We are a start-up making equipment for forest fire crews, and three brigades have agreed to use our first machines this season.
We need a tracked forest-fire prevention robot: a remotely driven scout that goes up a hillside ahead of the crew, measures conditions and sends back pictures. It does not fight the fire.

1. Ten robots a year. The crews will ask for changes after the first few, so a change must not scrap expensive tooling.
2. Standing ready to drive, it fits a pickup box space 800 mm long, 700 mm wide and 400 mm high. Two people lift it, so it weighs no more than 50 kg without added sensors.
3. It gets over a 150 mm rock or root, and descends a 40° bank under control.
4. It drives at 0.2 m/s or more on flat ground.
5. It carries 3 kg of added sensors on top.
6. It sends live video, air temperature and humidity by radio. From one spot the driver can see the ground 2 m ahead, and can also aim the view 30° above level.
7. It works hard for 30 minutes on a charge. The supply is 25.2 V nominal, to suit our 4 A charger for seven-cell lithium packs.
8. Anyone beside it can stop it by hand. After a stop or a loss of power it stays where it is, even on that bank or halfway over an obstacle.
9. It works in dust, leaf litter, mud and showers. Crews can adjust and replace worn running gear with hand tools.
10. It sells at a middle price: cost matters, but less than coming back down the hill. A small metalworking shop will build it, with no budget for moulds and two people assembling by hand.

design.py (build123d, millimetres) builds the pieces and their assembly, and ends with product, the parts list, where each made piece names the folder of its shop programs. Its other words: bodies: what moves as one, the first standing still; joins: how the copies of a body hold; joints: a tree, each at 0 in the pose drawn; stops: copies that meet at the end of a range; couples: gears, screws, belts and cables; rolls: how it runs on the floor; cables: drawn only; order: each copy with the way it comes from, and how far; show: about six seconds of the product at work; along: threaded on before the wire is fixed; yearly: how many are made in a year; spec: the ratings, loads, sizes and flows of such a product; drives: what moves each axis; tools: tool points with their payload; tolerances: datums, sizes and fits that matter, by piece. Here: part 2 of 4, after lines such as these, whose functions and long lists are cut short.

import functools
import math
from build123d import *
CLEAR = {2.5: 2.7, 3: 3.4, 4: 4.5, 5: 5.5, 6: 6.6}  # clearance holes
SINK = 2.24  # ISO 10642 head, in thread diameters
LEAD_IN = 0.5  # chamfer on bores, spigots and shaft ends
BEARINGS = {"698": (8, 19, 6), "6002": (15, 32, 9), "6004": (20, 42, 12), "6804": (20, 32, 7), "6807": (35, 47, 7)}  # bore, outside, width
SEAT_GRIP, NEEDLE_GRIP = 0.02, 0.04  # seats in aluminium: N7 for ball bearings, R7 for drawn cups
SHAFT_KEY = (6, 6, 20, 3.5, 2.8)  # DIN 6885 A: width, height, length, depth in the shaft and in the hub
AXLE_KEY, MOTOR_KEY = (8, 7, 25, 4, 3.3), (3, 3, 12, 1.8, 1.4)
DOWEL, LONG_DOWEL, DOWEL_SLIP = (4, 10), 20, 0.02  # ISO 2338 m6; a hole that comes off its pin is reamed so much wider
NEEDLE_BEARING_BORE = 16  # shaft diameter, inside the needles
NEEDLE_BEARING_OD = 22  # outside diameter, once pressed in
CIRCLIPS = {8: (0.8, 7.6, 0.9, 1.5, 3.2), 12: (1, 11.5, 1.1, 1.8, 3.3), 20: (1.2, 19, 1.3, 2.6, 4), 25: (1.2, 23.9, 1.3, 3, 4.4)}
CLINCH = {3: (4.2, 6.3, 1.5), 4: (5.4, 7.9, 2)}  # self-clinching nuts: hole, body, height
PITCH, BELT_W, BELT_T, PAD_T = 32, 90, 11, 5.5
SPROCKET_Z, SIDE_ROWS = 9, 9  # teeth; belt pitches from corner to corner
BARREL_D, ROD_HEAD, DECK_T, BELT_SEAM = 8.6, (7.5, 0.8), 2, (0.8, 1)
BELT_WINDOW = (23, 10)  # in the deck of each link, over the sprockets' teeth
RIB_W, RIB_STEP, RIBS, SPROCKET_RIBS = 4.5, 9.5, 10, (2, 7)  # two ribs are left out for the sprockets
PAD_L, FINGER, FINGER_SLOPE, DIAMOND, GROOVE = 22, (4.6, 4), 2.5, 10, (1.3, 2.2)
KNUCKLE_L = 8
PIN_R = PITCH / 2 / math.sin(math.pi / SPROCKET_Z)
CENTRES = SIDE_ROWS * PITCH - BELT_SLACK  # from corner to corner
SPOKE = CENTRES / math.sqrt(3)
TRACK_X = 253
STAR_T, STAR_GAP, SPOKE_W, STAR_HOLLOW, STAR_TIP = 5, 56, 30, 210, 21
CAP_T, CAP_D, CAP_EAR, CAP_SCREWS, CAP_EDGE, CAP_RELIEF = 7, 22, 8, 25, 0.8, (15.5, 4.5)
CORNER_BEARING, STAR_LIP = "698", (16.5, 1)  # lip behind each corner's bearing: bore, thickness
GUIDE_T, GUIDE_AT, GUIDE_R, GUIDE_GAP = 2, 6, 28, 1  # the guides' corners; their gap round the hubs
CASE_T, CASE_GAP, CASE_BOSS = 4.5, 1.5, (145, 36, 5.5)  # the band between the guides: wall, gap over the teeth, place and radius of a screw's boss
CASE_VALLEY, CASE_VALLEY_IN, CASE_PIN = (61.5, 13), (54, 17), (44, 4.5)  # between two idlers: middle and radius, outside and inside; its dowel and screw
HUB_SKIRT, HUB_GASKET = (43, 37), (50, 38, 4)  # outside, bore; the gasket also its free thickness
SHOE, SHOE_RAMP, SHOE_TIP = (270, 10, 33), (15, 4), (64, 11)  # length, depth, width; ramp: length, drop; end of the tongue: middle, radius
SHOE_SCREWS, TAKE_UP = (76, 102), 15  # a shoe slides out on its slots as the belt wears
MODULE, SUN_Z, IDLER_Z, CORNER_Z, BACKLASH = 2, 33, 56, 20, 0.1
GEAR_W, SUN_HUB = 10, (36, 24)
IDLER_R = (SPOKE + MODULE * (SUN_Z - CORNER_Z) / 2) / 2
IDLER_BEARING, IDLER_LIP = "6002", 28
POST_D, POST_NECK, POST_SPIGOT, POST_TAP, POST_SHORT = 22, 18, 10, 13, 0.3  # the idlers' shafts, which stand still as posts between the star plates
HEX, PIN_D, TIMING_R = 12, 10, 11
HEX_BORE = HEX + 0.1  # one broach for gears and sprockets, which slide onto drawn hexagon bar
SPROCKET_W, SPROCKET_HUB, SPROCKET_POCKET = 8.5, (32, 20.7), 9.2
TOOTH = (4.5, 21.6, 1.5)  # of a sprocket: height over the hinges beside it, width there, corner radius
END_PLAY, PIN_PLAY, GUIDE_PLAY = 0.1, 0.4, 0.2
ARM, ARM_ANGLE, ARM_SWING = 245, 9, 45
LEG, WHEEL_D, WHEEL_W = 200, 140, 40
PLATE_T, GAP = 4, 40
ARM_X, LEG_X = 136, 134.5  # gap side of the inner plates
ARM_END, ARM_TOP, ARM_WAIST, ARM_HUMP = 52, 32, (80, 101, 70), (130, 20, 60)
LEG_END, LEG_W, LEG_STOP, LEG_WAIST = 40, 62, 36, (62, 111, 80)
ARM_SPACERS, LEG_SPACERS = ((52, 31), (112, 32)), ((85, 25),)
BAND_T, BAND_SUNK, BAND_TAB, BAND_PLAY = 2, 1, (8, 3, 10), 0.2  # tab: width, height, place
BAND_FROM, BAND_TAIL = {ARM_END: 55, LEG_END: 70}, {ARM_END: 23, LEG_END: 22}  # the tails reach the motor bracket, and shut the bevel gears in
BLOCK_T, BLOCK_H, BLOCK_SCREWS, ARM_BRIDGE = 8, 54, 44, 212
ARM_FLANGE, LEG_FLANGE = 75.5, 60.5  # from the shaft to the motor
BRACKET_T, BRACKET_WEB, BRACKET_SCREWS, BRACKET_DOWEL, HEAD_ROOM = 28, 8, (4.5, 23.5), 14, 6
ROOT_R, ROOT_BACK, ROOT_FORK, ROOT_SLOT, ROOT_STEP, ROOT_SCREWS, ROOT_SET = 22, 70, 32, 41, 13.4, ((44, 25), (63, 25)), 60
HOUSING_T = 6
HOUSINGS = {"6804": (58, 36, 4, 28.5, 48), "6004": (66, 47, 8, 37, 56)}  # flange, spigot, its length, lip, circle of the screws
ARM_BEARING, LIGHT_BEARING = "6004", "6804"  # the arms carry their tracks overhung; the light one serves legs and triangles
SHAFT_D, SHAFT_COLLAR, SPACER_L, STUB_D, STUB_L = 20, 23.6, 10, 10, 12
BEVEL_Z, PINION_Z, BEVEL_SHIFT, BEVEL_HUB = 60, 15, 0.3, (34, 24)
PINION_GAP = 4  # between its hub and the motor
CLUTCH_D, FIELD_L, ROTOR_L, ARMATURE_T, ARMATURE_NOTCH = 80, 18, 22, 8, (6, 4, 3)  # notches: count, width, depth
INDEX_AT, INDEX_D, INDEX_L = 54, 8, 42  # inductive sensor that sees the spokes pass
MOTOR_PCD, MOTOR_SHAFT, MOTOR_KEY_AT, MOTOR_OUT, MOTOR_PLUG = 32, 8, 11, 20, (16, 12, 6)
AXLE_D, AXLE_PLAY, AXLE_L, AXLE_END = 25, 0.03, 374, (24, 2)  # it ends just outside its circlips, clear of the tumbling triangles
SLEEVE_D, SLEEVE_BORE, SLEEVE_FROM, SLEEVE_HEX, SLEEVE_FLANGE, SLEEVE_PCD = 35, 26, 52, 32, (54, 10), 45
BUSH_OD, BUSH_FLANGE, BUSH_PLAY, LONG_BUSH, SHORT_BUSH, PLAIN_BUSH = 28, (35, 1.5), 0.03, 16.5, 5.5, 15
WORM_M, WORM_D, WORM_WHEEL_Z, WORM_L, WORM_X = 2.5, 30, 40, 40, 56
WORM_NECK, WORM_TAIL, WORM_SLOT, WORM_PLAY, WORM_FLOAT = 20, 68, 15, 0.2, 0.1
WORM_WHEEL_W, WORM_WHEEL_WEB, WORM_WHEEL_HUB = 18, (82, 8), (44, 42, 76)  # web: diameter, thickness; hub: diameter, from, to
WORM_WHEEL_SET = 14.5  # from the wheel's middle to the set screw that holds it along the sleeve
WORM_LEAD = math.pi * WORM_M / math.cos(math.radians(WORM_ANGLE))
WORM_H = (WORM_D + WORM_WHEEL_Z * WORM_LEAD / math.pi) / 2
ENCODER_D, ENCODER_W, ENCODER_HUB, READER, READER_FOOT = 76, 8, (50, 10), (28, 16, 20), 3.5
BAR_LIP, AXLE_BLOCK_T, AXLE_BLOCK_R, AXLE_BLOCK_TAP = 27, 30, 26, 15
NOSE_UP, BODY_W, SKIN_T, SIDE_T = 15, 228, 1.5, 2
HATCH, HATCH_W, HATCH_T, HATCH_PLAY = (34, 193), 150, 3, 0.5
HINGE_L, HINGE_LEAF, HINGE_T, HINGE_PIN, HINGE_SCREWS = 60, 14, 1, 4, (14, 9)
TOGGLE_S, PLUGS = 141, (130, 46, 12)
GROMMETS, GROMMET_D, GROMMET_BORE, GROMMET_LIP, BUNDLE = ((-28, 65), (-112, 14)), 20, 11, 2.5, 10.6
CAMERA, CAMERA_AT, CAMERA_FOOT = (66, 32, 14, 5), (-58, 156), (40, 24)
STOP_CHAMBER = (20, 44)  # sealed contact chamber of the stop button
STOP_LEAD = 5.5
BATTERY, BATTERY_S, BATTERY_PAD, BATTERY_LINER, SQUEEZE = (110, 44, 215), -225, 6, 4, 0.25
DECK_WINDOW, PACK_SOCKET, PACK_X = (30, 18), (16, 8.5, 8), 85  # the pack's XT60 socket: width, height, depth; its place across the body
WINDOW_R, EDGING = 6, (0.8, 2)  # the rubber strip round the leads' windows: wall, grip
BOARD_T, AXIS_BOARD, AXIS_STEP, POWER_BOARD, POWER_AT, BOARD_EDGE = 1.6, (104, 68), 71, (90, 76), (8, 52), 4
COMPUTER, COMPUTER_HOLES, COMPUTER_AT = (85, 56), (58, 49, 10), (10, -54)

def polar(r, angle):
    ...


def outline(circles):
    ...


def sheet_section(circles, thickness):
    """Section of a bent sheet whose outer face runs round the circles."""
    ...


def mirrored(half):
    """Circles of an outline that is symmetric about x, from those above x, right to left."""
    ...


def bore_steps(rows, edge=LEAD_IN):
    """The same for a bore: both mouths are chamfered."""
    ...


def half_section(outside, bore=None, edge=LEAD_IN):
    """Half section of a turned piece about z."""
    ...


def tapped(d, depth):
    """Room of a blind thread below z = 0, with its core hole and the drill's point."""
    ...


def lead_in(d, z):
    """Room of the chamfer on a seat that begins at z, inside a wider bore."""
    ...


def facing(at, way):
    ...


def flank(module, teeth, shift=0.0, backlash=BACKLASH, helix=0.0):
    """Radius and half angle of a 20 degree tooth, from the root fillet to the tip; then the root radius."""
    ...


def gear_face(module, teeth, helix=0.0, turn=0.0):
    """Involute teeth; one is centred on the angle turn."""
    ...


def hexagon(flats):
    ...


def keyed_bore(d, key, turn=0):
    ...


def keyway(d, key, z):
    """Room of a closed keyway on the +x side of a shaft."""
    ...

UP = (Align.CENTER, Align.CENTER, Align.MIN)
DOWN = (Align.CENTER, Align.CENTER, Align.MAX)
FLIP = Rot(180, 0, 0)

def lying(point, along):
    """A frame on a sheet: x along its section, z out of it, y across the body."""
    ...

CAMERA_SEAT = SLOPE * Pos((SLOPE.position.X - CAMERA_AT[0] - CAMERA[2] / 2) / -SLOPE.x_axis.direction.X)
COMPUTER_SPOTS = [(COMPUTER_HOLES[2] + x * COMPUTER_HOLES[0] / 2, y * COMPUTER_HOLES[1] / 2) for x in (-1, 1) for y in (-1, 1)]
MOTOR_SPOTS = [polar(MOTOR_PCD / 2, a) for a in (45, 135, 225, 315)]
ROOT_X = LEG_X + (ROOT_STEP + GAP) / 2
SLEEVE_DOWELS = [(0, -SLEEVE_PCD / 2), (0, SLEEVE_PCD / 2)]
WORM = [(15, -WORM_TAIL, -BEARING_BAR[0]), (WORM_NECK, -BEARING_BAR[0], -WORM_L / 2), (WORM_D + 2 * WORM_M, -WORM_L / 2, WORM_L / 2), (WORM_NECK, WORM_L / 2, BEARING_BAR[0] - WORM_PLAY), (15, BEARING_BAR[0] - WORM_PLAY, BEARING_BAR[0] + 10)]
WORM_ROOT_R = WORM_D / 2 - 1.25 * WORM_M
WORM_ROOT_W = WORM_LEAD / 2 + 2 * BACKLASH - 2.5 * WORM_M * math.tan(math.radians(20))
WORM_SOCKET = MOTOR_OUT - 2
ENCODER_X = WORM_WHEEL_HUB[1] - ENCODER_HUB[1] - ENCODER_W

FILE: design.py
def make_worm():
    """Single start, right hand; the groove passes +x at z = 0. The servo's shaft floats in its socket and the key slides in a slot,
    so that the worm's own bearings take all its loads."""
    high = WORM_D / 2 + WORM_M + 0.5
    wide = WORM_ROOT_W / 2 + (high - WORM_ROOT_R) * math.tan(math.radians(20))
    groove = Face(Wire.make_polygon([(WORM_ROOT_R, 0, -WORM_ROOT_W / 2), (high, 0, -wide), (high, 0, wide), (WORM_ROOT_R, 0, WORM_ROOT_W / 2)]))
    turn = Solid.sweep(groove, Wire([Edge.make_helix(WORM_LEAD, WORM_LEAD, WORM_D / 2)]), is_frenet=True)
    with BuildPart() as worm:
        revolve(half_section(WORM), Axis.Z)
        for k in range(-4, 4):
            add(Pos(0, 0, k * WORM_LEAD) * turn, mode=Mode.SUBTRACT)
        with Locations((0, 0, -WORM_TAIL)):
            Hole((MOTOR_SHAFT + WORM_FLOAT) / 2, WORM_SOCKET)
        with BuildSketch(Plane((MOTOR_SHAFT / 2 - 1, 0, -WORM_TAIL), x_dir=(0, 0, 1), z_dir=(1, 0, 0))):
            SlotOverall(2 * WORM_SLOT, MOTOR_KEY[0])
        extrude(amount=WORM[0][0] / 2, mode=Mode.SUBTRACT)
    return worm.part


def worm_gap(z):
    """The gap that the worm's thread rolls out of its wheel in the plane z; it is centred on +x."""
    r, slant, screw = WORM_D / 2, math.tan(math.radians(20)), WORM_LEAD / 2 / math.pi
    along = lambda way, rho: way * (WORM_LEAD / 4 - (rho - r) * slant) + screw * math.asin(z / rho)
    at = lambda radius, angle: Vector(radius * math.cos(angle), radius * math.sin(angle), z)
    pitch, rim, (tip, floor) = WORM_H - r, r - 1.5 * WORM_M, (math.sqrt((r + k * WORM_M) ** 2 - z**2) for k in (1.05, 1.25))
    flanks = []
    for way in (1, -1):
        points = [at(WORM_H - floor, along(way, r + 1.25 * WORM_M) / pitch)]
        for high in (tip + (rim - tip) * k / 5 for k in range(6)):
            rho = math.hypot(high, z)
            meets = (high - r) / (way * slant * high / rho + screw * z / rho**2)
            points.append(at(math.hypot(meets, WORM_H - high), math.atan2(meets, WORM_H - high) - (meets - along(way, rho)) / pitch))
        flanks.append(points)
    rise, fall = flanks[0], flanks[1][::-1]
    return Wire([Edge.make_spline(rise[1:]), Edge.make_line(rise[-1], fall[0]), Edge.make_spline(fall[:-1]), *Wire.make_polygon([*fall[-2:], *rise[:2]], close=False).edges()])


def make_worm_wheel():
    """Throated, and centred on z = 0: its teeth wrap the worm and bear along a line, with 210 MPa at the peak torque."""
    half, (web, thick), hub = WORM_WHEEL_W / 2, WORM_WHEEL_WEB, [x - WORM_X for x in WORM_WHEEL_HUB[1:]]
    with BuildPart() as wheel:
        revolve(half_section([(2 * WORM_H - WORM_D + 3 * WORM_M, -half, half)], [(web, -half, half)]), Axis.Z)
        Torus(WORM_H, WORM_D / 2 - WORM_M, mode=Mode.SUBTRACT)
        with PolarLocations(0, WORM_WHEEL_Z, 180 / WORM_WHEEL_Z):
            add(Solid.make_loft([worm_gap(k * (half + 0.2) / 2) for k in range(-2, 3)]), mode=Mode.SUBTRACT)
        Cylinder(web / 2 + 1, thick)
        revolve(half_section([(WORM_WHEEL_HUB[0], *hub)]), Axis.Z)
        extrude(hexagon(SLEEVE_HEX), hub[1], both=True, mode=Mode.SUBTRACT)
        chamfer([edge for end in (0, -1) for edge in wheel.faces().sort_by(Axis.Z)[end].inner_wires()[0].edges()], 2 * LEAD_IN)
        with Locations(facing((0, WORM_WHEEL_HUB[0] / 2, WORM_WHEEL_SET), (0, 1, 0))):
            Hole(6 / 2, WORM_WHEEL_HUB[0] / 2)  # M6 set screw
    return wheel.part


# ================================================================ arms and rear legs; x runs from the shaft to the cross axle, z outward
ARM_OUTLINE = mirrored([(ARM, 0, ARM_TOP), (ARM_HUMP[0], -ARM_HUMP[1], ARM_HUMP[2]), (*ARM_WAIST[:2], -ARM_WAIST[2]), (0, 0, ARM_END)])
LEG_OUTLINE = mirrored([(LEG - LEG_STOP - 8, LEG_W / 2 - 8, 8), (*LEG_WAIST[:2], -LEG_WAIST[2]), (0, 0, LEG_END)])


def both_sides(spots):
    return [(x, way * y) for x, y in spots for way in (1, -1)]


def bracket_screws(flange):
    return both_sides([(flange - ahead, BLOCK_SCREWS / 2) for ahead in BRACKET_SCREWS])


def bracket_dowels(flange):
    """They set the pinion to its gear, and the two plates' bearings in line."""
    return both_sides([(flange - BRACKET_DOWEL, BLOCK_SCREWS / 2)])


BRIDGE_SPOTS = both_sides([(ARM_BRIDGE, BLOCK_SCREWS / 2)])
HOUSING_SPOTS, ARM_HOUSING_SPOTS = ([polar(HOUSINGS[number][4] / 2, a) for a in (0, 120, 240)] for number in (LIGHT_BEARING, ARM_BEARING))
CLUTCH_DOWELS = [Rot(0, 0, a) * Pos(HOUSINGS[LIGHT_BEARING][4] / 2) for a in (60, 180, 300)]
CLUTCH_SLOT = (5, DOWEL[0] + DOWEL_SLIP)  # three radial slots centre the armature and take its torque, whatever the pitch of its dowels
SPIGOT_D, ARM_SPIGOT_D = HOUSINGS[LIGHT_BEARING][1], HOUSINGS[ARM_BEARING][1]
ARM_DOWELS = [(ARM + x, y) for x, y in SLEEVE_DOWELS]
SLEEVE_SPOTS = [tuple(Vector(ARM, 0) + polar(SLEEVE_PCD / 2, a))[:2] for a in range(0, 360, 60)]
ROOT_SPOTS = both_sides([(LEG - back, y) for back, y in ROOT_SCREWS])


def band_line(end):
    """The band's outer face: round the limb's end, with a straight tail on each side."""
    x, y = tuple(Vector(polar(end - BAND_SUNK, BAND_FROM[end])) + polar(BAND_TAIL[end], BAND_FROM[end] - 90))[:2]
    return [(x, y, 0), (0, 0, end - BAND_SUNK), (x, -y, 0)]


def band_tabs(end):
    x, y = tuple(Vector(polar(end - BAND_SUNK - BAND_T / 2, BAND_FROM[end])) + polar(BAND_TAB[2], BAND_FROM[end] - 90))[:2]
    return [Location((x, way * y), way * (BAND_FROM[end] - 90)) for way in (1, -1)]


def limb_plate(circles, end, spacers, screws, bores, dowels):
    """screws: M4 clearance holes; bores: (x, diameter) on the centre line."""
    with BuildPart() as plate:
        with BuildSketch():
            add(outline(circles))
            for x, d in bores:
                with Locations((x, 0)):
                    Circle(d / 2, mode=Mode.SUBTRACT)
            with Locations(*screws):
                Circle(CLEAR[4] / 2, mode=Mode.SUBTRACT)
            with Locations(*both_sides(spacers)):
                Circle(CLEAR[3] / 2, mode=Mode.SUBTRACT)
            with Locations(*dowels):
                Circle((DOWEL[0] + DOWEL_SLIP) / 2, mode=Mode.SUBTRACT)
            with Locations(*band_tabs(end)):
                SlotCenterToCenter(BAND_TAB[0], BAND_T + 2 * BAND_PLAY, mode=Mode.SUBTRACT)
        extrude(amount=PLATE_T)
    return plate.part


ARM_SCREWS = ARM_HOUSING_SPOTS + bracket_screws(ARM_FLANGE) + BRIDGE_SPOTS


def make_arm_inner_plate():
    return limb_plate(ARM_OUTLINE, ARM_END, ARM_SPACERS, ARM_SCREWS + SLEEVE_SPOTS, [(0, ARM_SPIGOT_D), (ARM, SLEEVE_D + 0.05)], bracket_dowels(ARM_FLANGE) + ARM_DOWELS)


def make_arm_outer_plate():
    return limb_plate(ARM_OUTLINE, ARM_END, ARM_SPACERS, ARM_SCREWS, [(0, ARM_SPIGOT_D), (ARM, BUSH_OD), (INDEX_AT, INDEX_D)], bracket_dowels(ARM_FLANGE))


def make_leg_plate():
    return limb_plate(LEG_OUTLINE, LEG_END, LEG_SPACERS, HOUSING_SPOTS + bracket_screws(LEG_FLANGE) + ROOT_SPOTS, [(0, SPIGOT_D)], bracket_dowels(LEG_FLANGE))


def band(line, tabs, thick, gap, tab):
    """A bent strip between two plates; its tabs stand in their slots."""
    with BuildPart() as strip:
        extrude(sheet_section(line, thick), gap / 2 - BAND_PLAY, both=True)
        with Locations(*tabs):
            Box(BAND_TAB[0], thick, gap + 2 * tab)
    return strip.part


def make_arm_band():
    return band(band_line(ARM_END), band_tabs(ARM_END), BAND_T, GAP, BAND_TAB[1])


def make_leg_band():
    return band(band_line(LEG_END), band_tabs(LEG_END), BAND_T, GAP, BAND_TAB[1])


def block_edges(*heights):
    return [facing((way * GAP / 2, y, z), (way, 0, 0)) for way in (-1, 1) for y in (-BLOCK_SCREWS / 2, BLOCK_SCREWS / 2) for z in heights]


def make_cross_block():
    """Spans the gap along x, and braces the arm near its pivot."""
    with BuildPart() as block:
        Box(GAP, BLOCK_H, BLOCK_T)
        with Locations(*block_edges(0)):
            add(tapped(4, 10), mode=Mode.SUBTRACT)
    return block.part


def make_motor_bracket():
    """Spans the gap along x. One bore takes the motor's pilot at z = 0, and two needle bearings that keep the tooth load off its shaft."""
    with BuildPart() as bracket:
        Box(GAP, BLOCK_H, BRACKET_T, align=UP)
        Hole((NEEDLE_BEARING_OD - NEEDLE_GRIP) / 2)
        chamfer(bracket.edges().filter_by(GeomType.CIRCLE), LEAD_IN)
        with Locations(*[(x, y, BRACKET_T) for x, y in MOTOR_SPOTS]):
            CounterBoreHole(CLEAR[3] / 2, HEAD_ROOM / 2, BRACKET_T - BRACKET_WEB)
        with Locations(*block_edges(*BRACKET_SCREWS)):
            add(tapped(4, 10), mode=Mode.SUBTRACT)
        with Locations(*block_edges(BRACKET_DOWEL)[:2]):
            Hole(DOWEL[0] / 2)  # one hole for the dowels of both plates
    return bracket.part


ROOT_OUTLINE = mirrored([(0, 0, ROOT_R), (-LEG_STOP - 10, LEG_W / 2 - 10, 10), (3 - ROOT_BACK, LEG_W / 2 - 3, 3), (1 - ROOT_BACK, ROOT_SLOT / 2 + 1, 1), (-ROOT_FORK - 6.5, ROOT_SLOT / 2 - 6.5, -6.5)])
ROOT_ENDS = [facing((-back, y, z), (0, 0, 1 if z else -1)) for back, y in both_sides(ROOT_SCREWS) for z in (0, GAP)]
ROOT_SET_SCREWS = [facing((*polar(ROOT_R, a), ROOT_X - LEG_X), (*polar(1, a), 0)) for a in (-ROOT_SET, ROOT_SET)]


def make_leg_root():
    """Keyed to the cross axle at the origin; its fork fills the leg's gap, and its nose passes beside the arm's hub."""
    with BuildPart() as root:
        with BuildSketch():
            add(outline(ROOT_OUTLINE))
            add(keyed_bore(AXLE_D, AXLE_KEY, 180), mode=Mode.SUBTRACT)
        extrude(amount=GAP)
        with Locations((-LEG_STOP, 0)):
            Box(2 * LEG_STOP, LEG_W, ROOT_STEP, align=(Align.MIN, Align.CENTER, Align.MIN), mode=Mode.SUBTRACT)
        with Locations(*ROOT_ENDS):
            add(tapped(4, 10), mode=Mode.SUBTRACT)
        with Locations(*ROOT_SET_SCREWS):
            Hole(6 / 2, ROOT_R)  # M6 set screw, in whichever lies on top
    return root.part


def housing_rows(number):
    """Outside and bore. The flange lies on the plate's inner face at z = 0, and the spigot fills the plate's bore."""
    (flange, spigot, length, lip, _), (_, seat, width) = HOUSINGS[number], BEARINGS[number]
    return [(flange, -HOUSING_T, 0), (spigot - 0.03, 0, length)], [(seat - SEAT_GRIP, -HOUSING_T, width - HOUSING_T), (lip, width - HOUSING_T, length)]


def bearing_housing(number, screws):
    with BuildPart() as housing:
        revolve(half_section(*housing_rows(number)), Axis.Z)
        with Locations(*screws):
            Hole(4 / 2)  # M4
    return housing.part


def make_bearing_housing():
    return bearing_housing(LIGHT_BEARING, HOUSING_SPOTS)


def make_arm_housing():
    """Its spigot stands proud of the plate, and on the outer one centres the clutch's field."""
    return bearing_housing(ARM_BEARING, ARM_HOUSING_SPOTS)


# Along the shafts, from the gap side of the inner plate.
COLLAR_FROM, COLLAR_TO = HOUSING_T + BEVEL_HUB[1], GAP - HOUSING_T
HUB_FROM, ROTOR_FROM = (COLLAR_TO + BEARINGS[number][2] + SPACER_L for number in (LIGHT_BEARING, ARM_BEARING))  # wheel, clutch
WHEEL_HUB_L = 30
TRACK_Z = TRACK_X - ARM_X
HUB_CLIP = TRACK_Z + STAR_GAP / 2 - HOUSING_T + BEARINGS[LIGHT_BEARING][2]
WHEEL_CLIP = HUB_FROM + WHEEL_HUB_L
HUB_KEYS = (HOUSING_T + BEVEL_HUB[1] / 2, ROTOR_FROM + ROTOR_L / 2, TRACK_Z)
WHEEL_KEYS = (HUB_KEYS[0], HUB_FROM + WHEEL_HUB_L / 2)


def drive_shaft_rows(number, clip):
    """The collar leaves end play between the two bearings."""
    _, groove, width, _, _ = CIRCLIPS[SHAFT_D]
    start, collar, end = HOUSING_T - BEARINGS[number][2] - 1, COLLAR_TO - END_PLAY, clip + 3.5
    return [(SHAFT_D, start, COLLAR_FROM), (SHAFT_COLLAR, COLLAR_FROM, collar), (SHAFT_D, collar, clip), (groove, clip, clip + width), (SHAFT_D, clip + width, end), (STUB_D, end, end + STUB_L)]


TRACK_SHAFT, WHEEL_SHAFT = drive_shaft_rows(ARM_BEARING, HUB_CLIP), drive_shaft_rows(LIGHT_BEARING, WHEEL_CLIP)


def drive_shaft(rows, keys):
    with BuildPart() as shaft:
        revolve(half_section(rows), Axis.Z)
        add([keyway(SHAFT_D, SHAFT_KEY, z) for z in keys], mode=Mode.SUBTRACT)
    return shaft.part


def make_track_shaft():
    return drive_shaft(TRACK_SHAFT, HUB_KEYS)


def make_wheel_shaft():
    return drive_shaft(WHEEL_SHAFT, WHEEL_KEYS)


SPACER, SPACER_IN, SPACER_EDGE = [(SHAFT_COLLAR, 0, SPACER_L)], [(SHAFT_D + 0.1, 0, SPACER_L)], 0.3


def make_shaft_spacer():
    with BuildPart() as spacer:
        revolve(half_section(SPACER, SPACER_IN, SPACER_EDGE), Axis.Z)
    return spacer.part


# ================================================================ triangle; x runs along one spoke, z outward from the belt's middle
SPOKES = (0, 120, 240)
IDLER_SPOTS, CORNER_SPOTS = ([Rot(0, 0, a) * Pos(r) for a in SPOKES] for r in (IDLER_R, SPOKE))
PIN_SPOTS = IDLER_SPOTS + CORNER_SPOTS
HOLLOW_R = (SPOKE_W / 2 + STAR_HOLLOW) / math.sin(math.radians(60))
STAR_OUTLINE = [c for a in SPOKES for c in ((*polar(SPOKE + STAR_TIP - SPOKE_W / 2, a), SPOKE_W / 2), (*polar(HOLLOW_R, a + 60), -STAR_HOLLOW))]
CAP_OUTLINE = [(CAP_SCREWS / 2, 0, CAP_EAR / 2), (0, 0, CAP_D / 2), (-CAP_SCREWS / 2, 0, CAP_EAR / 2), (0, 0, CAP_D / 2)]
CAP_SPOTS = [(-CAP_SCREWS / 2, 0), (CAP_SCREWS / 2, 0)]
CAP_SEAT = STAR_LIP[1] + BEARINGS[CORNER_BEARING][2] - STAR_T


def make_star_plate():
    """Its outer face is z = thickness. The spigots of the three idler shafts clock it to its fellow, and each corner's bearing bears on a lip."""
    with BuildPart() as plate:
        with BuildSketch():
            add(outline(STAR_OUTLINE))
            Circle(SPIGOT_D / 2, mode=Mode.SUBTRACT)
            with Locations(*IDLER_SPOTS):
                Circle(POST_SPIGOT / 2, mode=Mode.SUBTRACT)
            with Locations(*PIN_SPOTS), Locations(*CAP_SPOTS):
                Circle(3 / 2, mode=Mode.SUBTRACT)  # M3
            with Locations(*CLUTCH_DOWELS):
                SlotOverall(*CLUTCH_SLOT, mode=Mode.SUBTRACT)  # used on the inner plate only
        extrude(amount=STAR_T)
        with Locations(*[spot * Pos(0, 0, STAR_T) for spot in CORNER_SPOTS]):
            CounterBoreHole(STAR_LIP[0] / 2, BEARINGS[CORNER_BEARING][1] / 2, STAR_T - STAR_LIP[1])
        with Locations(*[(x, y, STAR_T) for x, y in HOUSING_SPOTS]):
            CounterSinkHole(CLEAR[4] / 2, SINK * 4 / 2, counter_sink_angle=90)
    return plate.part


def make_bearing_cap():
    """Sits on the star plate at z = 0. At a corner it is centred by the bearing, which stands proud; at an idler it covers the shaft's screw."""
    with BuildPart() as cap:
        extrude(outline(CAP_OUTLINE), CAP_T)
        chamfer(cap.faces().sort_by(Axis.Z)[-1].edges(), CAP_EDGE)
        Hole(BEARINGS[CORNER_BEARING][1] / 2 + 0.025, CAP_SEAT)
        Hole(CAP_RELIEF[0] / 2, CAP_RELIEF[1])
        with Locations(*CAP_SPOTS):
            Hole(CLEAR[3] / 2)
    return cap.part


SHOE_PLACES = [Rot(0, 0, a + 60) for a in SPOKES]
IDLER_ROOM, CORNER_ROOM = (MODULE * (teeth + 2) / 2 + CASE_GAP for teeth in (IDLER_Z, CORNER_Z))


def round_spokes(half, valley):
    """Circles of an outline round all three spokes, from those of one spoke's left side, tip first, and the valley beside it."""
    spoke = [*[(x, -y, r) for x, y, r in half[:0:-1]], *half, (*polar(valley[0], 60), -valley[1])]
    return [(*tuple(Vector(x, y).rotate(Axis.Z, a))[:2], r) for a in SPOKES for x, y, r in spoke]


CASE_OUTLINE = round_spokes([(SPOKE, 0, CORNER_ROOM + CASE_T), (IDLER_R, 0, IDLER_ROOM + CASE_T)], CASE_VALLEY)
CASE_INSIDE = round_spokes([(SPOKE, 0, CORNER_ROOM), (*CASE_BOSS[:2], -CASE_BOSS[2]), (IDLER_R, 0, IDLER_ROOM)], CASE_VALLEY_IN)
CASE_DOWELS, VALLEY_SPOTS = ([place * Pos(CASE_PIN[0], way * CASE_PIN[1]) for place in SHOE_PLACES] for way in (1, -1))
CASE_SPOTS = VALLEY_SPOTS + [Rot(0, 0, a) * Pos(spot) for a in SPOKES for spot in both_sides([CASE_BOSS[:2]])]
GUIDE_SPOTS = CASE_SPOTS + [place * Pos(out) for place in SHOE_PLACES for out in SHOE_SCREWS]
SHOE_FACE = SPOKE / 2 + PIN_R * math.cos(math.pi / SPROCKET_Z) - BELT_T / 2 - 0.2  # clear of the belt where the sprockets hold it lowest
SHOE_BACK = SHOE_FACE - SHOE[1]
SHOE_SLOTS = [(out - TAKE_UP / 2, 0) for out in SHOE_SCREWS]
SHOE_OUTLINE = mirrored([
    (SHOE_FACE - 20, SHOE[0] / 2 - SHOE_RAMP[0], 20),
    (SHOE_FACE - SHOE_RAMP[1] - 2, SHOE[0] / 2 - 2, 2),
    (SHOE_BACK + 2, SHOE[0] / 2 - 2, 2),
    (*polar(IDLER_R, 60), IDLER_R / 2 - SHOE_BACK),
    (SHOE_TIP[0], 0, SHOE_TIP[1]),
])

def make_belt_guide():
    """One lies a millimetre off each face of the gears. The pair clamps the shoes, and with band, V-rings and hub gaskets makes a sealed gear case."""
    with BuildPart() as guide:
        with BuildSketch():
            add(outline([(*polar(SPOKE, a), GUIDE_R) for a in SPOKES]))
            Circle(SUN_HUB[0] / 2 + GUIDE_GAP, mode=Mode.SUBTRACT)
            with Locations(*IDLER_SPOTS):
                Circle((POST_NECK + GUIDE_PLAY) / 2, mode=Mode.SUBTRACT)
            with Locations(*CORNER_SPOTS):
                Circle(SPROCKET_HUB[0] / 2 + GUIDE_GAP, mode=Mode.SUBTRACT)
            with Locations(*GUIDE_SPOTS):
                Circle(CLINCH[4][0] / 2, mode=Mode.SUBTRACT)
            with Locations(*CASE_DOWELS):
                Circle(DOWEL[0] / 2 + GUIDE_PLAY, mode=Mode.SUBTRACT)
        extrude(amount=GUIDE_T)
    return guide.part


def make_gear_band():
    """The wall of the gear case: one unbroken ring round all seven gears, clamped between the guides."""
    with BuildPart() as wall:
        with BuildSketch():
            add(outline(CASE_OUTLINE))
            add(outline(CASE_INSIDE), mode=Mode.SUBTRACT)
            with Locations(*CASE_SPOTS):
                Circle(CLEAR[4] / 2, mode=Mode.SUBTRACT)
            with Locations(*CASE_DOWELS):
                Circle(DOWEL[0] / 2, mode=Mode.SUBTRACT)
        extrude(amount=GUIDE_AT, both=True)
    return wall.part


GUIDE_OUT = GUIDE_AT + GUIDE_T
SKIRT_TO = GUIDE_OUT + HUB_GASKET[2] * (1 - SQUEEZE) - STAR_GAP / 2
HUB_HOUSING, HUB_HOUSING_IN = ([(d, SKIRT_TO, -HOUSING_T), *rows] for d, rows in zip(HUB_SKIRT, housing_rows(LIGHT_BEARING)))


def make_hub_housing():
    """A bearing housing whose skirt reaches over the sun's hub to the gasket on the guide."""
    with BuildPart() as housing:
        revolve(half_section(HUB_HOUSING, HUB_HOUSING_IN), Axis.Z)
        add(lead_in(*HUB_HOUSING_IN[1][:2]), mode=Mode.SUBTRACT)
        with Locations(*HOUSING_SPOTS):
            Hole(4 / 2)  # M4
    return housing.part


def make_hub_gasket():
    """Self-adhesive closed-cell foam, squeezed between a guide and the hub housing, which turn together."""
    with BuildPart() as gasket:
        Cylinder(HUB_GASKET[0] / 2, HUB_GASKET[2], align=UP)
        Hole(HUB_GASKET[1] / 2)
    return gasket.part


def make_belt_shoe():
    """Backs a straight run on its four middle ribs, from sprocket to sprocket. Slid out on its slots, it takes up the belt without steps."""
    with BuildPart() as shoe:
        with BuildSketch():
            add(outline(SHOE_OUTLINE))
            with Locations(*SHOE_SLOTS):
                SlotCenterToCenter(TAKE_UP, CLEAR[4], mode=Mode.SUBTRACT)
        extrude(amount=SHOE[2] / 2, both=True)
        with Locations(Pos(SHOE_BACK, 0, GUIDE_AT), FLIP * Pos(SHOE_BACK, 0, GUIDE_AT)):
            Box(SHOE_BACK, SHOE[0], SHOE[2], align=(Align.MAX, Align.CENTER, Align.MIN), mode=Mode.SUBTRACT)
    return shoe.part


def make_sun_gear():
    with BuildPart() as gear:
        extrude(gear_face(MODULE, SUN_Z), GEAR_W / 2, both=True)
        revolve(half_section([(SUN_HUB[0], -SUN_HUB[1] / 2, SUN_HUB[1] / 2)]), Axis.Z)
        extrude(keyed_bore(SHAFT_D, SHAFT_KEY), SUN_HUB[1], both=True, mode=Mode.SUBTRACT)
    return gear.part


IDLER_SEAT = GEAR_W / 2 - BEARINGS[IDLER_BEARING][2]
IDLER_IN = [(IDLER_LIP, -GEAR_W / 2, IDLER_SEAT), (BEARINGS[IDLER_BEARING][1] - SEAT_GRIP, IDLER_SEAT, GEAR_W / 2)]
PIN_EDGE = 0.3


def make_idler_gear():
    """Runs on a ball bearing of its own, which is pressed in up to a lip."""
    with BuildPart() as gear:
        extrude(gear_face(MODULE, IDLER_Z), GEAR_W / 2, both=True)
        with BuildSketch(Plane.XZ):
            Polygon((0, -GEAR_W / 2), *bore_steps(IDLER_IN, PIN_EDGE), (0, GEAR_W / 2), align=None)
        revolve(axis=Axis.Z, mode=Mode.SUBTRACT)
    return gear.part


def make_corner_gear():
    """Its dowel lets both sprockets on in one way only. The train is timed when the three dowels point outward along the spokes."""
    with BuildPart() as gear:
        extrude(gear_face(MODULE, CORNER_Z), GEAR_W / 2, both=True)
        extrude(hexagon(HEX_BORE), GEAR_W, both=True, mode=Mode.SUBTRACT)
        with Locations((TIMING_R, 0)):
            Hole(DOWEL[0] / 2)
    return gear.part


JOURNAL_D, JOURNAL_FROM = BEARINGS[CORNER_BEARING][0], STAR_GAP / 2 + STAR_LIP[1] - PIN_PLAY / 2
JOURNAL_CLIP = JOURNAL_FROM + BEARINGS[CORNER_BEARING][2] + PIN_PLAY
JOURNAL_TO = JOURNAL_CLIP + 1.8
HEX_TO = GEAR_W / 2 + SPROCKET_HUB[1] + END_PLAY


def grooved(d, start, clip, end):
    """Rows of a round that has a circlip's groove from clip on."""
    _, groove, width, _, _ = CIRCLIPS[d]
    return [(d, start, clip), (groove, clip, clip + width), (d, clip + width, end)][start == clip:]


def pin_rows(middle):
    journal = grooved(JOURNAL_D, JOURNAL_FROM, JOURNAL_CLIP, JOURNAL_TO)
    return [*other_end(journal), (PIN_D, -JOURNAL_FROM, middle[0][1]), *middle, (PIN_D, middle[-1][2], JOURNAL_FROM), *journal]


def other_end(rows):
    return [(d, -end, -start) for d, start, end in rows[::-1]]


HEX_END = grooved(HEX, HEX_TO, HEX_TO, HEX_TO + 2.4)
CORNER_SHAFT = pin_rows([*other_end(HEX_END), (HEX + 2, -HEX_TO, HEX_TO), *HEX_END])
POST_TO = STAR_GAP / 2 + STAR_T - POST_SHORT
IDLER_SHAFT = [
    (POST_SPIGOT - 0.01, -POST_TO, -STAR_GAP / 2),
    (POST_D, -STAR_GAP / 2, -GUIDE_OUT),
    (POST_NECK, -GUIDE_OUT, IDLER_SEAT),
    (BEARINGS[IDLER_BEARING][0] - 0.01, IDLER_SEAT, STAR_GAP / 2 - POST_SHORT),
    (POST_SPIGOT - 0.01, STAR_GAP / 2 - POST_SHORT, POST_TO),
]
IDLER_SLEEVE = [(POST_NECK, GEAR_W / 2, GUIDE_OUT), (POST_D, GUIDE_OUT, STAR_GAP / 2)]
IDLER_SLEEVE_IN = [(BEARINGS[IDLER_BEARING][0] + 0.05, GEAR_W / 2, STAR_GAP / 2)]


def make_corner_shaft():
    with BuildPart() as shaft:
        revolve(half_section(CORNER_SHAFT, edge=PIN_EDGE), Axis.Z)
        extrude(hexagon(HEX), JOURNAL_TO, both=True, mode=Mode.INTERSECT)
    return shaft.part


def make_idler_shaft():
    """Stands still, spigoted and screwed into both star plates. It has no groove, and bears both tooth forces at the peak torque with 110 MPa."""
    with BuildPart() as shaft:
        revolve(half_section(IDLER_SHAFT, edge=PIN_EDGE), Axis.Z)
        with Locations(Pos(0, 0, POST_TO), FLIP * Pos(0, 0, POST_TO)):
            add(tapped(6, POST_TAP), mode=Mode.SUBTRACT)
    return shaft.part


def make_idler_sleeve():
    """The outer star plate clamps the idler's bearing through it; its shoulder holds the gear case and shuts the guide's hole."""
    with BuildPart() as sleeve:
        revolve(half_section(IDLER_SLEEVE, IDLER_SLEEVE_IN, PIN_EDGE), Axis.Z)
    return sleeve.part


TOOTH_CORNERS = [Vector(PIN_R * math.cos(math.pi / SPROCKET_Z) + TOOTH[0] - TOOTH[2], way * (TOOTH[1] / 2 - TOOTH[2])) for way in (-1, 1)]
SPROCKET_OUTLINE = [
    circle
    for a in range(0, 360, 360 // SPROCKET_Z)
    for circle in (*[(*tuple(corner.rotate(Axis.Z, a))[:2], TOOTH[2]) for corner in TOOTH_CORNERS], (*polar(PIN_R, a + 180 / SPROCKET_Z), -SPROCKET_POCKET / 2))
]
SPROCKET_DISC, TIMING_HOLE = SPROCKET_HUB[1] - SPROCKET_W, (DOWEL[0] + 0.6, 7)  # wide, so that the hexagon takes the torque; blind, so that it lets no dirt into the case


def make_sprocket():
    """The hub lies against the corner gear at z = 0; the teeth reach past the hinge barrels into the belt's deck."""
    with BuildPart() as sprocket:
        revolve(half_section([(SPROCKET_HUB[0], 0, SPROCKET_DISC + 1)]), Axis.Z)
        extrude(Pos(0, 0, SPROCKET_DISC) * outline(SPROCKET_OUTLINE), SPROCKET_W, dir=(0, 0, 1))
        extrude(hexagon(HEX_BORE), SPROCKET_HUB[1], mode=Mode.SUBTRACT)
        with Locations((TIMING_R, 0)):
            Hole(TIMING_HOLE[0] / 2, TIMING_HOLE[1])
    return sprocket.part


def belt_hinges():
    """Anticlockwise round the triangle: four hinges on each sprocket and eight between."""
    points = []
    for a in SPOKES:
        wrap = [Vector(polar(SPOKE, a)) + polar(PIN_R, a + (k - 1.5) * 360 / SPROCKET_Z) for k in range(4)]
        points += wrap + [wrap[-1] + polar(k * CENTRES / SIDE_ROWS, a + 150) for k in range(1, SIDE_ROWS)]  # the slack lies in the hinges, not in a sag
    return points


HINGES = belt_hinges()
ROWS = [lying((a + b) / 2, b - a) for a, b in zip(HINGES, HINGES[1:] + HINGES[:1])]  # x along the belt, z out of it
OPEN_HINGES = [lying(b, c - a) for a, b, c in zip(HINGES[-1:] + HINGES, HINGES, HINGES[1:] + HINGES[:1]) if (b - a).get_angle(c - b) > 1]


# ================================================================ bought units
def make_belt():
    """Modular plastic belt: a deck on ribs, with a seam, a barrel and a headed rod at every hinge."""
    with BuildSketch() as loop:
        offset(Face(Wire.make_polygon(HINGES)), BELT_T / 2)
        offset(Face(Wire.make_polygon(HINGES)), -BELT_T / 2, mode=Mode.SUBTRACT)
    with BuildSketch() as hollow:
        offset(Face(Wire.make_polygon(HINGES)), BELT_T / 2 - DECK_T)
        with Locations(*HINGES):
            Circle(BARREL_D / 2, mode=Mode.SUBTRACT)
    ribs = [(k - (RIBS - 1) / 2) * RIB_STEP for k in range(RIBS) if k not in SPROCKET_RIBS]
    with BuildPart() as belt:
        extrude(loop.sketch, BELT_W / 2, both=True)
        for a, b in zip(ribs, ribs[1:]):
            extrude(Pos(0, 0, a + RIB_W / 2) * hollow.sketch, b - a - RIB_W, dir=(0, 0, 1), mode=Mode.SUBTRACT)
        with Locations(*[(p.X, p.Y, z) for p in HINGES for z in (-BELT_W / 2, BELT_W / 2)]):
            Cylinder(ROD_HEAD[0] / 2, 2 * ROD_HEAD[1])
        with Locations(*[row * Pos(0, way * (GEAR_W / 2 + SPROCKET_HUB[1] - SPROCKET_W / 2), BELT_T / 2) for row in ROWS for way in (-1, 1)]):
            Box(BELT_WINDOW[0], BELT_WINDOW[1], 2 * DECK_T + 1, mode=Mode.SUBTRACT)
        with Locations(*[row * Pos(PITCH / 2, 0, BELT_T / 2) for row in ROWS]):
            Box(BELT_SEAM[0], BELT_W, 2 * BELT_SEAM[1], mode=Mode.SUBTRACT)
        with Locations(*[place * Pos(0, 0, BELT_T / 2) for place in OPEN_HINGES]), GridLocations(0, DIAMOND, 1, round(BELT_W / DIAMOND)):
            Box(KNUCKLE_L, BELT_SEAM[0], 3 * BELT_SEAM[1], mode=Mode.SUBTRACT)  # gaps between the knuckles; left out where the pads' fingers cover them
    return belt.part


def make_belt_pad():
    """Rubber top of one row, with a diamond tread and fingers that stop just short of those of the next row."""
    across = round(BELT_W / DIAMOND)
    with BuildPart() as pad:
        with BuildSketch():
            Rectangle(PAD_L, BELT_W - 1)
            for way in (-1, 1):
                with Locations((way * (PAD_L + FINGER[1]) / 2, way * DIAMOND / 5)), GridLocations(0, DIAMOND, 1, across):
                    Rectangle(FINGER[1], FINGER[0])
        extrude(amount=PAD_T)
        tips = pad.edges().group_by(Axis.Z)[-1].group_by(Axis.X)
        chamfer(tips[0] + tips[-1], FINGER_SLOPE)
        for way in (-1, 1):
            with BuildSketch(Plane.XY.offset(PAD_T)):
                with GridLocations(0, DIAMOND, 1, across + 2):
                    Rectangle(2 * PAD_L, GROOVE[0], rotation=way * 45)
                Rectangle(PAD_L, BELT_W, mode=Mode.INTERSECT)
            extrude(amount=-GROOVE[1], mode=Mode.SUBTRACT)
    return pad.part


def bevel_teeth(module, face, teeth, mate, shift):
    """One tooth and the root cone of a straight bevel gear that lies below its apex, the origin; the tooth is centred on +x."""
    cone, length = math.atan2(teeth, mate), module * math.hypot(teeth, mate) / 2
    back = module * teeth / 2 / math.cos(cone)
    points, root = flank(module, teeth / math.cos(cone), shift, 1.5 * BACKLASH)
    points = [(root - 0.4 * module, points[0][1] * points[0][0] / (root - 0.4 * module)), *points]
    at = lambda r, a: Vector(r * math.cos(a) * math.cos(cone), r * math.sin(a), (r * math.cos(a) - back) * math.sin(cone) - module * mate / 2)
    heel = [at(r, -a) for r, a in points[:2] + points[3::3]] + [at(r, a) for r, a in (points[:2] + points[3::3])[::-1]]
    flanks = lambda p: [Edge.make_line(p[0], p[1]), Edge.make_three_point_arc(*p[1:4]), Edge.make_line(p[3], p[4]), Edge.make_three_point_arc(*p[4:7]), Edge.make_line(p[6], p[7]), Edge.make_line(p[7], p[0])]
    small = 1 - face / length
    tooth = Solid.make_loft([Wire(flanks(heel)), Wire(flanks([p * small for p in heel]))], ruled=True)
    foot = at(root, 0)
    return tooth, (foot.X * 1.01, foot.Z * 1.01), (foot.X * small * 0.98, foot.Z * small * 0.98)


def bevel_gear(module, face, number):
    """The apex lies in the middle of the gap; the hub runs from the inner bearing to the shaft's collar."""
    tooth, heel, toe = bevel_teeth(module, face, BEVEL_Z, PINION_Z, -BEVEL_SHIFT)
    back, front, hub, nose = HOUSING_T - GAP / 2, COLLAR_FROM - GAP / 2, BEVEL_HUB[0] / 2, SHAFT_COLLAR / 2
    flange = HOUSINGS[number][0] / 2
    rim = [(flange + 2, back + 0.8), (flange + 3, heel[1] - 4), (heel[0] - 1, heel[1] - 4)] if heel[0] > flange + 5 else [(heel[0] - 1, back + 0.8)]
    with BuildPart() as gear:
        with BuildSketch(Plane.XZ):
            Polygon((0, back), (nose, back), (nose, back + 0.8), *rim, heel, toe, (hub, toe[1]), (hub, front), (0, front), align=None)
        revolve(axis=Axis.Z)
        with PolarLocations(0, BEVEL_Z):
            add(tooth)
        extrude(keyed_bore(SHAFT_D, SHAFT_KEY), GAP, both=True, mode=Mode.SUBTRACT)
    return gear.part


def bevel_pinion(module, face, flange):
    """Keyed to the motor's shaft and drawn against its end by a screw; the ground hub runs in the needle bearings."""
    tooth, heel, toe = bevel_teeth(module, face, PINION_Z, BEVEL_Z, BEVEL_SHIFT)
    neck, end, hub = heel[1] - 1.5, PINION_GAP - flange, (NEEDLE_BEARING_BORE - 0.01) / 2
    with BuildPart() as pinion:
        with BuildSketch(Plane.XZ):
            Polygon((0, end), (hub - LEAD_IN, end), (hub, end + LEAD_IN), (hub, neck), (heel[0], neck), heel, toe, (0, toe[1]), align=None)
        revolve(axis=Axis.Z)
        with PolarLocations(0, PINION_Z):
            add(tooth)
        extrude(Pos(0, 0, end) * keyed_bore(MOTOR_SHAFT, MOTOR_KEY), MOTOR_OUT - PINION_GAP, mode=Mode.SUBTRACT)
        with Locations((0, 0, MOTOR_OUT + BRACKET_WEB - flange)):
            Hole(CLEAR[3] / 2)
            Cylinder(HEAD_ROOM / 2, BRACKET_T, align=UP, mode=Mode.SUBTRACT)
    return pinion.part


def gear_motor(size):
    """The flange is z = 0; gearbox, motor and encoder (with the brake, where there is one) run down, and the keyed socket stands on +y."""
    d, gearbox, can, cap, boss, screw, plug = size
    with BuildPart() as motor:
        revolve(half_section([(d - 3, -gearbox - can - cap, -gearbox - can), (d - 0.4, -gearbox - can, -gearbox), (d, -gearbox, 0), (boss - 0.08, 0, 2.5)]), Axis.Z)
        with Locations((0, d / 2 + MOTOR_PLUG[2] / 2 - 2, -plug)):
            Box(MOTOR_PLUG[0], MOTOR_PLUG[2] + 4, MOTOR_PLUG[1])
        Hole(MOTOR_SHAFT / 2 + 0.1, 8)
        with PolarLocations(MOTOR_PCD / 2, 4, 45):
            Hole(screw / 2, 8)
    return motor.part


def make_motor_shaft():
    """As sold, with its key and a tapped centre."""
    with BuildPart() as shaft:
        revolve(half_section([(MOTOR_SHAFT - 0.02, -8, MOTOR_OUT)]), Axis.Z)
        with BuildSketch(Plane((MOTOR_SHAFT / 2 - MOTOR_KEY[3], 0, MOTOR_KEY_AT), x_dir=(0, 0, 1), z_dir=(1, 0, 0))):
            SlotOverall(MOTOR_KEY[2], MOTOR_KEY[0] - 0.02)
        extrude(amount=MOTOR_KEY[1])
        with Locations((0, 0, MOTOR_OUT)):
            Hole(3 / 2, 8)  # M3
    return shaft.part


FIELD_FLOOR = HOUSINGS[ARM_BEARING][2] - PLATE_T


def make_clutch_field():
    """Its coil draws the teeth apart; springs in the rotor close them."""
    with BuildPart() as field:
        revolve(half_section([(CLUTCH_D, 0, FIELD_L)], [(ARM_SPIGOT_D, 0, FIELD_FLOOR + 0.5), (38, FIELD_FLOOR + 0.5, FIELD_L)]), Axis.Z)
        with Locations(*[(x, y, FIELD_L) for x, y in ARM_HOUSING_SPOTS]):
            CounterBoreHole(CLEAR[4] / 2, 7.5 / 2, FIELD_L - FIELD_FLOOR)
    return field.part


def make_clutch_rotor():
    """From the spacer at z = 0; it is drawn closed on the armature, as it is without current."""
    start = ROTOR_FROM - GAP - PLATE_T
    face = TRACK_Z - STAR_GAP / 2 - STAR_T - ARMATURE_T - ROTOR_FROM
    with BuildPart() as rotor:
        revolve(half_section([(34, 0, FIELD_L + 0.5 - start), (CLUTCH_D, FIELD_L + 0.5 - start, face), (34, face, ROTOR_L)]), Axis.Z)
        extrude(keyed_bore(SHAFT_D, SHAFT_KEY), ROTOR_L, mode=Mode.SUBTRACT)
    return rotor.part


def make_clutch_armature():
    """Its back lies on the star plate at z = 0, and three dowels are pressed into it."""
    with BuildPart() as armature:
        revolve(half_section([(CLUTCH_D - 6, 0, 3), (CLUTCH_D - 1, 3, ARMATURE_T)], [(36, 0, ARMATURE_T)]), Axis.Z)
        with Locations(*[(x, y, ARMATURE_T) for x, y in HOUSING_SPOTS]):
            CounterBoreHole(CLEAR[4] / 2, 4, ARMATURE_T - 3)
        with Locations(*CLUTCH_DOWELS):
            Hole(DOWEL[0] / 2)
        with PolarLocations(CLUTCH_D / 2 - 3, ARMATURE_NOTCH[0], 30):
            Box(2 * ARMATURE_NOTCH[2], ARMATURE_NOTCH[1], 3, align=UP, mode=Mode.SUBTRACT)
    return armature.part


def make_index_sensor():
    with BuildPart() as sensor:
        Cylinder(INDEX_D / 2, INDEX_L, align=UP)
        with BuildSketch(Plane.XY.offset(PLATE_T)):
            RegularPolygon(6.5, 6, major_radius=False)
        extrude(amount=4)
    return sensor.part


WHEEL_RIM, WHEEL_FROM = 112, -2.5


def make_wheel_centre():
    with BuildPart() as centre:
        revolve(half_section([(WHEEL_RIM, WHEEL_FROM, WHEEL_FROM + WHEEL_W)], [(WHEEL_RIM - 12, WHEEL_FROM, WHEEL_FROM + WHEEL_W)]), Axis.Z)
        revolve(half_section([(42, 0, 11), (WHEEL_RIM - 6, 11, 19), (42, 19, WHEEL_HUB_L)]), Axis.Z)
        with PolarLocations(35.5, 6):
            Hole(10)
        extrude(keyed_bore(SHAFT_D, SHAFT_KEY), WHEEL_HUB_L, mode=Mode.SUBTRACT)
    return centre.part


def make_wheel_tyre():
    with BuildPart() as tyre:
        with Locations((0, 0, WHEEL_FROM)):
            Cylinder(WHEEL_D / 2, WHEEL_W, align=UP)
        fillet(tyre.edges().filter_by(GeomType.CIRCLE), 6)
        Hole(WHEEL_RIM / 2)
    return tyre.part


ENCODER_SCREW = ENCODER_W + ENCODER_HUB[1] / 2


def make_encoder_ring():
    hub, length = ENCODER_HUB
    with BuildPart() as ring:
        revolve(half_section([(ENCODER_D, 0, ENCODER_W), (hub, ENCODER_W, ENCODER_W + length)], [(SLEEVE_D, 0, ENCODER_W + length)]), Axis.Z)
        with Locations(facing((0, hub / 2, ENCODER_SCREW), (0, 1, 0))):
            Hole(4 / 2, hub / 2)
    return ring.part


def make_encoder_reader():
    """Its foot is z = 0; the head reaches over the ring."""
    length = ENCODER_X + ENCODER_W - AXLE_BLOCK_T / 2
    with BuildPart() as reader:
        Box(*READER[:2], length, align=UP)
        with Locations(*[(x, 0, length) for x in (-READER[2] / 2, READER[2] / 2)]):
            CounterBoreHole(CLEAR[3] / 2, 3.2, length - READER_FOOT)
    return reader.part


def make_battery():
    with BuildPart() as pack:
        with BuildSketch():
            RectangleRounded(*BATTERY[:2], 4)
        extrude(amount=BATTERY[2] / 2, both=True)
        with Locations((BATTERY[0] / 2, 0, PACK_X)):
            Box(*PACK_SOCKET[::-1], align=(Align.MAX, Align.CENTER, Align.CENTER), mode=Mode.SUBTRACT)
    return pack.part


def make_computer():
    with BuildPart() as computer:
        with BuildSketch():
            RectangleRounded(*COMPUTER, 3)
            with Locations(*COMPUTER_SPOTS):
                Circle(CLEAR[2.5] / 2, mode=Mode.SUBTRACT)
        extrude(amount=BOARD_T)
        with Locations((-33, 18, BOARD_T), (-35, -1, BOARD_T), (-35, -19, BOARD_T)):
            Box(17, 14, 15, align=UP)  # network and USB sockets
        with Locations((10, -24.5, BOARD_T)):
            Box(51, 5, 8.5, align=UP)  # pin header
        with Locations((13, -2, BOARD_T)):
            Box(16, 16, 9, align=UP)  # processor under its heat sink
    return computer.part


def make_webcam_case():
    """In the body's frame: it looks along the roof, from a wedge foot on the slope."""
    (wide, high, deep, corner), (s, h) = CAMERA, CAMERA_AT
    with BuildPart() as case:
        with BuildSketch(Plane((s, h, 0), x_dir=(0, 0, 1), z_dir=(-1, 0, 0))):
            RectangleRounded(wide, high, corner)
        extrude(amount=-deep)
        fillet(case.faces().sort_by(Axis.X)[-1].edges(), 3)
        with BuildSketch(Plane((s, h, 0), x_dir=(0, 0, 1), z_dir=(-1, 0, 0))):
            RectangleRounded(wide - 3, high - 3, corner - 1.5)
        extrude(amount=-2, mode=Mode.SUBTRACT)
        with Locations((s + deep / 2, h + high / 2, 16)):
            Box(4, 2, 10)  # shutter button
    return case.part


def make_webcam_face():
    (wide, high, _, corner), (s, h) = CAMERA, CAMERA_AT
    with BuildPart() as face:
        with BuildSketch(Plane((s, h, 0), x_dir=(0, 0, 1), z_dir=(-1, 0, 0))):
            RectangleRounded(wide - 3, high - 3, corner - 1.5)
            RectangleRounded(23, 15, 1.5, mode=Mode.SUBTRACT)
        extrude(amount=-2)
    return face.part


def make_webcam_lens():
    with BuildPart() as lens:
        with BuildSketch(Plane((CAMERA_AT[0] + 0.5, CAMERA_AT[1], 0), x_dir=(0, 0, 1), z_dir=(-1, 0, 0))):
            RectangleRounded(23, 15, 1.5)
        extrude(amount=-1.5)
        with Locations(facing((CAMERA_AT[0] + 0.5, CAMERA_AT[1], 0), (-1, 0, 0))):
            Cone(2, 5, 1, align=DOWN, mode=Mode.SUBTRACT)
    return lens.part


def make_webcam_foot():
    low, high = (CAMERA_SEAT * Pos(x) for x in (CAMERA_FOOT[1] / 2, -CAMERA_FOOT[1] / 2))
    top = CAMERA_AT[1] - CAMERA[1] / 2
    with BuildPart() as foot:
        with BuildSketch():
            Polygon(tuple(low.position)[:2], tuple(high.position)[:2], (high.position.X, top), (low.position.X + 3, top), align=None)
        extrude(amount=CAMERA_FOOT[0] / 2, both=True)
        with Locations(CAMERA_SEAT):
            Hole(4 / 2, 5)
    return foot.part


def make_hinge_leaf(leaf):
    """The pin lies along y at the origin; leaf 1 lies on the roof and has the outer knuckles, leaf -1 on the hatch."""
    knuckles = (-2, 0, 2) if leaf > 0 else (-1, 1)
    with BuildPart() as hinge:
        with Locations((leaf * (HINGE_LEAF + HINGE_PIN / 2 + 0.2) / 2, 0, -HINGE_PIN / 2)):
            Box(HINGE_LEAF - HINGE_PIN / 2 - 0.2, HINGE_L, HINGE_T, align=UP)
        with Locations(*[(0, k * HINGE_L / 5) for k in knuckles]):
            Cylinder(HINGE_PIN / 2, HINGE_L / 5 - 0.1, rotation=(90, 0, 0))
            with Locations((leaf * HINGE_PIN / 2, 0, -HINGE_PIN / 2)):
                Box(HINGE_PIN, HINGE_L / 5 - 0.1, HINGE_T, align=UP)
        Cylinder(0.9 if leaf > 0 else 0.95, HINGE_L - 0.1, rotation=(90, 0, 0), mode=Mode.ADD if leaf > 0 else Mode.SUBTRACT)
        with Locations((leaf * HINGE_SCREWS[1], -HINGE_SCREWS[0]), (leaf * HINGE_SCREWS[1], HINGE_SCREWS[0])):
            Hole(CLEAR[3] / 2)
    return hinge.part


def make_toggle_body():
    """The case seats behind the panel at z = 0."""
    with BuildPart() as body:
        Box(29, 17.5, 20, align=DOWN)
        Cylinder(12 / 2, HATCH_T + 4, align=UP)
        with Locations((0, 0, HATCH_T + 4)):
            Hole(4.05, 6)
        with Locations((-9.5, 0, -20), (0, 0, -20), (9.5, 0, -20)):
            Box(0.8, 6.3, 8, align=DOWN)
    return body.part


def make_toggle_lever():
    with BuildPart() as lever:
        Sphere(4)
        Cone(2.6, 3.4, 22, align=UP)
        with Locations((0, 0, 22)):
            Sphere(3.4)
    return lever.part


def make_toggle_nut():
    with BuildPart() as nut:
        Cylinder(11.5, 1.2, align=UP)
        with Locations((0, 0, 1.2)):
            Cone(11.5, 7.5, 2.3, align=UP)
        Hole(12 / 2)
    return nut.part


def make_stop_body():
    """The collar seats on the panel at z = 0."""
    with BuildPart() as body:
        Cylinder(29.5 / 2, 11, align=UP)
        fillet(body.edges().group_by(Axis.Z)[-1], 1.2)
        Cylinder(22 / 2, 13, align=DOWN)
        Cylinder(STOP_CHAMBER[0] / 2, STOP_CHAMBER[1], align=DOWN)
        with Locations((0, 0, 11)):
            Hole(9.15, 6)
    return body.part


def make_stop_head():
    with BuildPart() as head:
        with Locations((0, 0, 20)):
            Cylinder(30 / 2, 19, align=UP)
        fillet(head.edges().group_by(Axis.Z)[-1], 9.5)
        with Locations((0, 0, 10)):
            Cylinder(9, 10, align=UP)
    return head.part


def make_cable_gland():
    """The hexagon seats on the panel at z = 0."""
    with BuildPart() as gland:
        revolve(half_section([(12, -8, 5.5), (16.8, 5.5, 22)], edge=0), Axis.Z)
        fillet(gland.edges().group_by(Axis.Z)[-1], 4)
        extrude(hexagon(15), 3.5)
        Hole(STOP_LEAD / 2)
    return gland.part


def make_air_probe():
    """Temperature and humidity sensor in a sintered cap; the flange seats on the panel at z = 0."""
    with BuildPart() as probe:
        revolve(half_section([(12, -14, 0), (18, 0, 4), (13, 4, 14), (15, 14, 44)]), Axis.Z)
    return probe.part


def make_charge_socket():
    with BuildPart() as socket:
        revolve(half_section([(12, -14, 0), (13.8, 0, 2)], edge=0.3), Axis.Z)
        with Locations((0, 0, 2)):
            Hole(6.3 / 2, 10)
        with Locations((0, 0, -8)):
            Cylinder(2.45 / 2, 9, align=UP)
    return socket.part


def make_grommet():
    """Slit: it closes round the leads once their plugs have passed the panel's hole. The panel's outer face is z = 0."""
    with BuildPart() as grommet:
        Cylinder(GROMMET_D / 2 + 2.5, 2, align=UP)
        fillet(grommet.edges().filter_by(GeomType.CIRCLE), 0.8)
        with Locations((0, 0, -SIDE_T)):
            Cone(GROMMET_D / 2 - 0.5, GROMMET_D / 2 + 1.2, GROMMET_LIP, align=DOWN)  # lead-in
        Cylinder(GROMMET_D / 2, SIDE_T, align=DOWN)
        Hole(GROMMET_BORE / 2)
        fillet(grommet.edges().filter_by(GeomType.CIRCLE).filter_by(lambda edge: abs(2 * edge.radius - GROMMET_BORE) < 0.1), 0.4)
        Box(GROMMET_D, 0.2, GROMMET_D, align=(Align.MIN, Align.CENTER, Align.CENTER), mode=Mode.SUBTRACT)
    return grommet.part


def make_edging(window, sheet):
    """A rubber U strip, cut to length and laid round a window; the sheet's top is z = 0."""
    wall, grip = EDGING
    grown = lambda by: (window[0] + 2 * by, window[1] + 2 * by, WINDOW_R + by)
    with BuildPart() as strip:
        with BuildSketch(Plane.XY, Plane.XY.offset(-sheet - wall)):
            RectangleRounded(*grown(grip))
            RectangleRounded(*grown(-wall), mode=Mode.SUBTRACT)
        extrude(amount=wall)
        with BuildSketch():
            RectangleRounded(*grown(0))
            RectangleRounded(*grown(-wall), mode=Mode.SUBTRACT)
        extrude(amount=-sheet)
    return strip.part


def make_cable_tie():
    """Drawn tight round a bundle; z = 0 lies against the grommet."""
    with BuildPart() as tie:
        Cylinder(BUNDLE / 2 + 1, 2.5, align=DOWN)
        with Locations((0, BUNDLE / 2 + 1.8)):
            Box(5, 3.6, 4.7, align=DOWN)
        Hole(BUNDLE / 2)
    return tie.part


def make_hole_plug():
    """A soft, hollow plug with a flat head and a bead behind the hatch."""
    d = PLUGS[2]
    with BuildPart() as plug:
        revolve(half_section([(d + 1, -HATCH_T - 1.5, -HATCH_T), (d, -HATCH_T, 0), (d + 5, 0, 1.2)], edge=0.3), Axis.Z)
        with Locations((0, 0, -HATCH_T - 1.5)):
            Hole(d / 2 - 1.5, HATCH_T + 1.5)
    return plug.part


# ================================================================ standard parts
HEADS = {("ISO7045", 2.5): (5, 2.1), ("ISO7045", 3): (5.6, 2.4), ("ISO7380", 4): (7.6, 2.2), ("ISO7380", 6): (10.5, 3.3), ("ISO4762", 3): (5.5, 3), ("ISO4762", 4): (7, 4), ("ISO4762", 6): (10, 6)}


def make_screw(kind, d, length):
    wide, high = HEADS.get((kind, d), (0, 0))
    with BuildPart() as screw:
        Cylinder(d / 2, length, align=DOWN)
        chamfer(screw.edges().group_by(Axis.Z)[0], 0.12 * d)
        if kind == "ISO10642":
            Cone(d / 2, SINK * d / 2, (SINK - 1) * d / 2, align=DOWN)
        elif wide:
            Cylinder(wide / 2, high, align=UP)
            fillet(screw.edges().group_by(Axis.Z)[-1], high * {"ISO7045": 0.6, "ISO7380": 0.85, "ISO4762": 0.1}[kind])
        with BuildSketch(Plane.XY.offset(high)):
            if kind == "ISO7045":
                Rectangle(0.9 * d, 0.2 * d)
                Rectangle(0.2 * d, 0.9 * d)
            else:
                RegularPolygon(d * {"ISO4762": 0.4, "ISO4026": 0.25}.get(kind, 0.31), 6, major_radius=False)
        extrude(amount=-0.4 * d, mode=Mode.SUBTRACT)
    return screw.part


def make_flange_screw():
    """ISO 7380-2, M6 x 12."""
    with BuildPart() as screw:
        add(make_screw("ISO7380", 6, 12))
        revolve(half_section([(13.6, 0, 1.2)], [(8, 0, 1.2)], 0), Axis.Z)
    return screw.part


def make_nut(d, flats, high):
    with BuildPart() as nut:
        with BuildSketch():
            RegularPolygon(flats / 2, 6, major_radius=False)
            Circle(d / 2, mode=Mode.SUBTRACT)
        extrude(amount=high)
    return nut.part


def make_lock_nut():
    with BuildPart() as nut:
        add(make_nut(3, 5.5, 2.4))
        revolve(half_section([(5.2, 2.4, 4)], [(3, 2.4, 4)], 0), Axis.Z)
    return nut.part
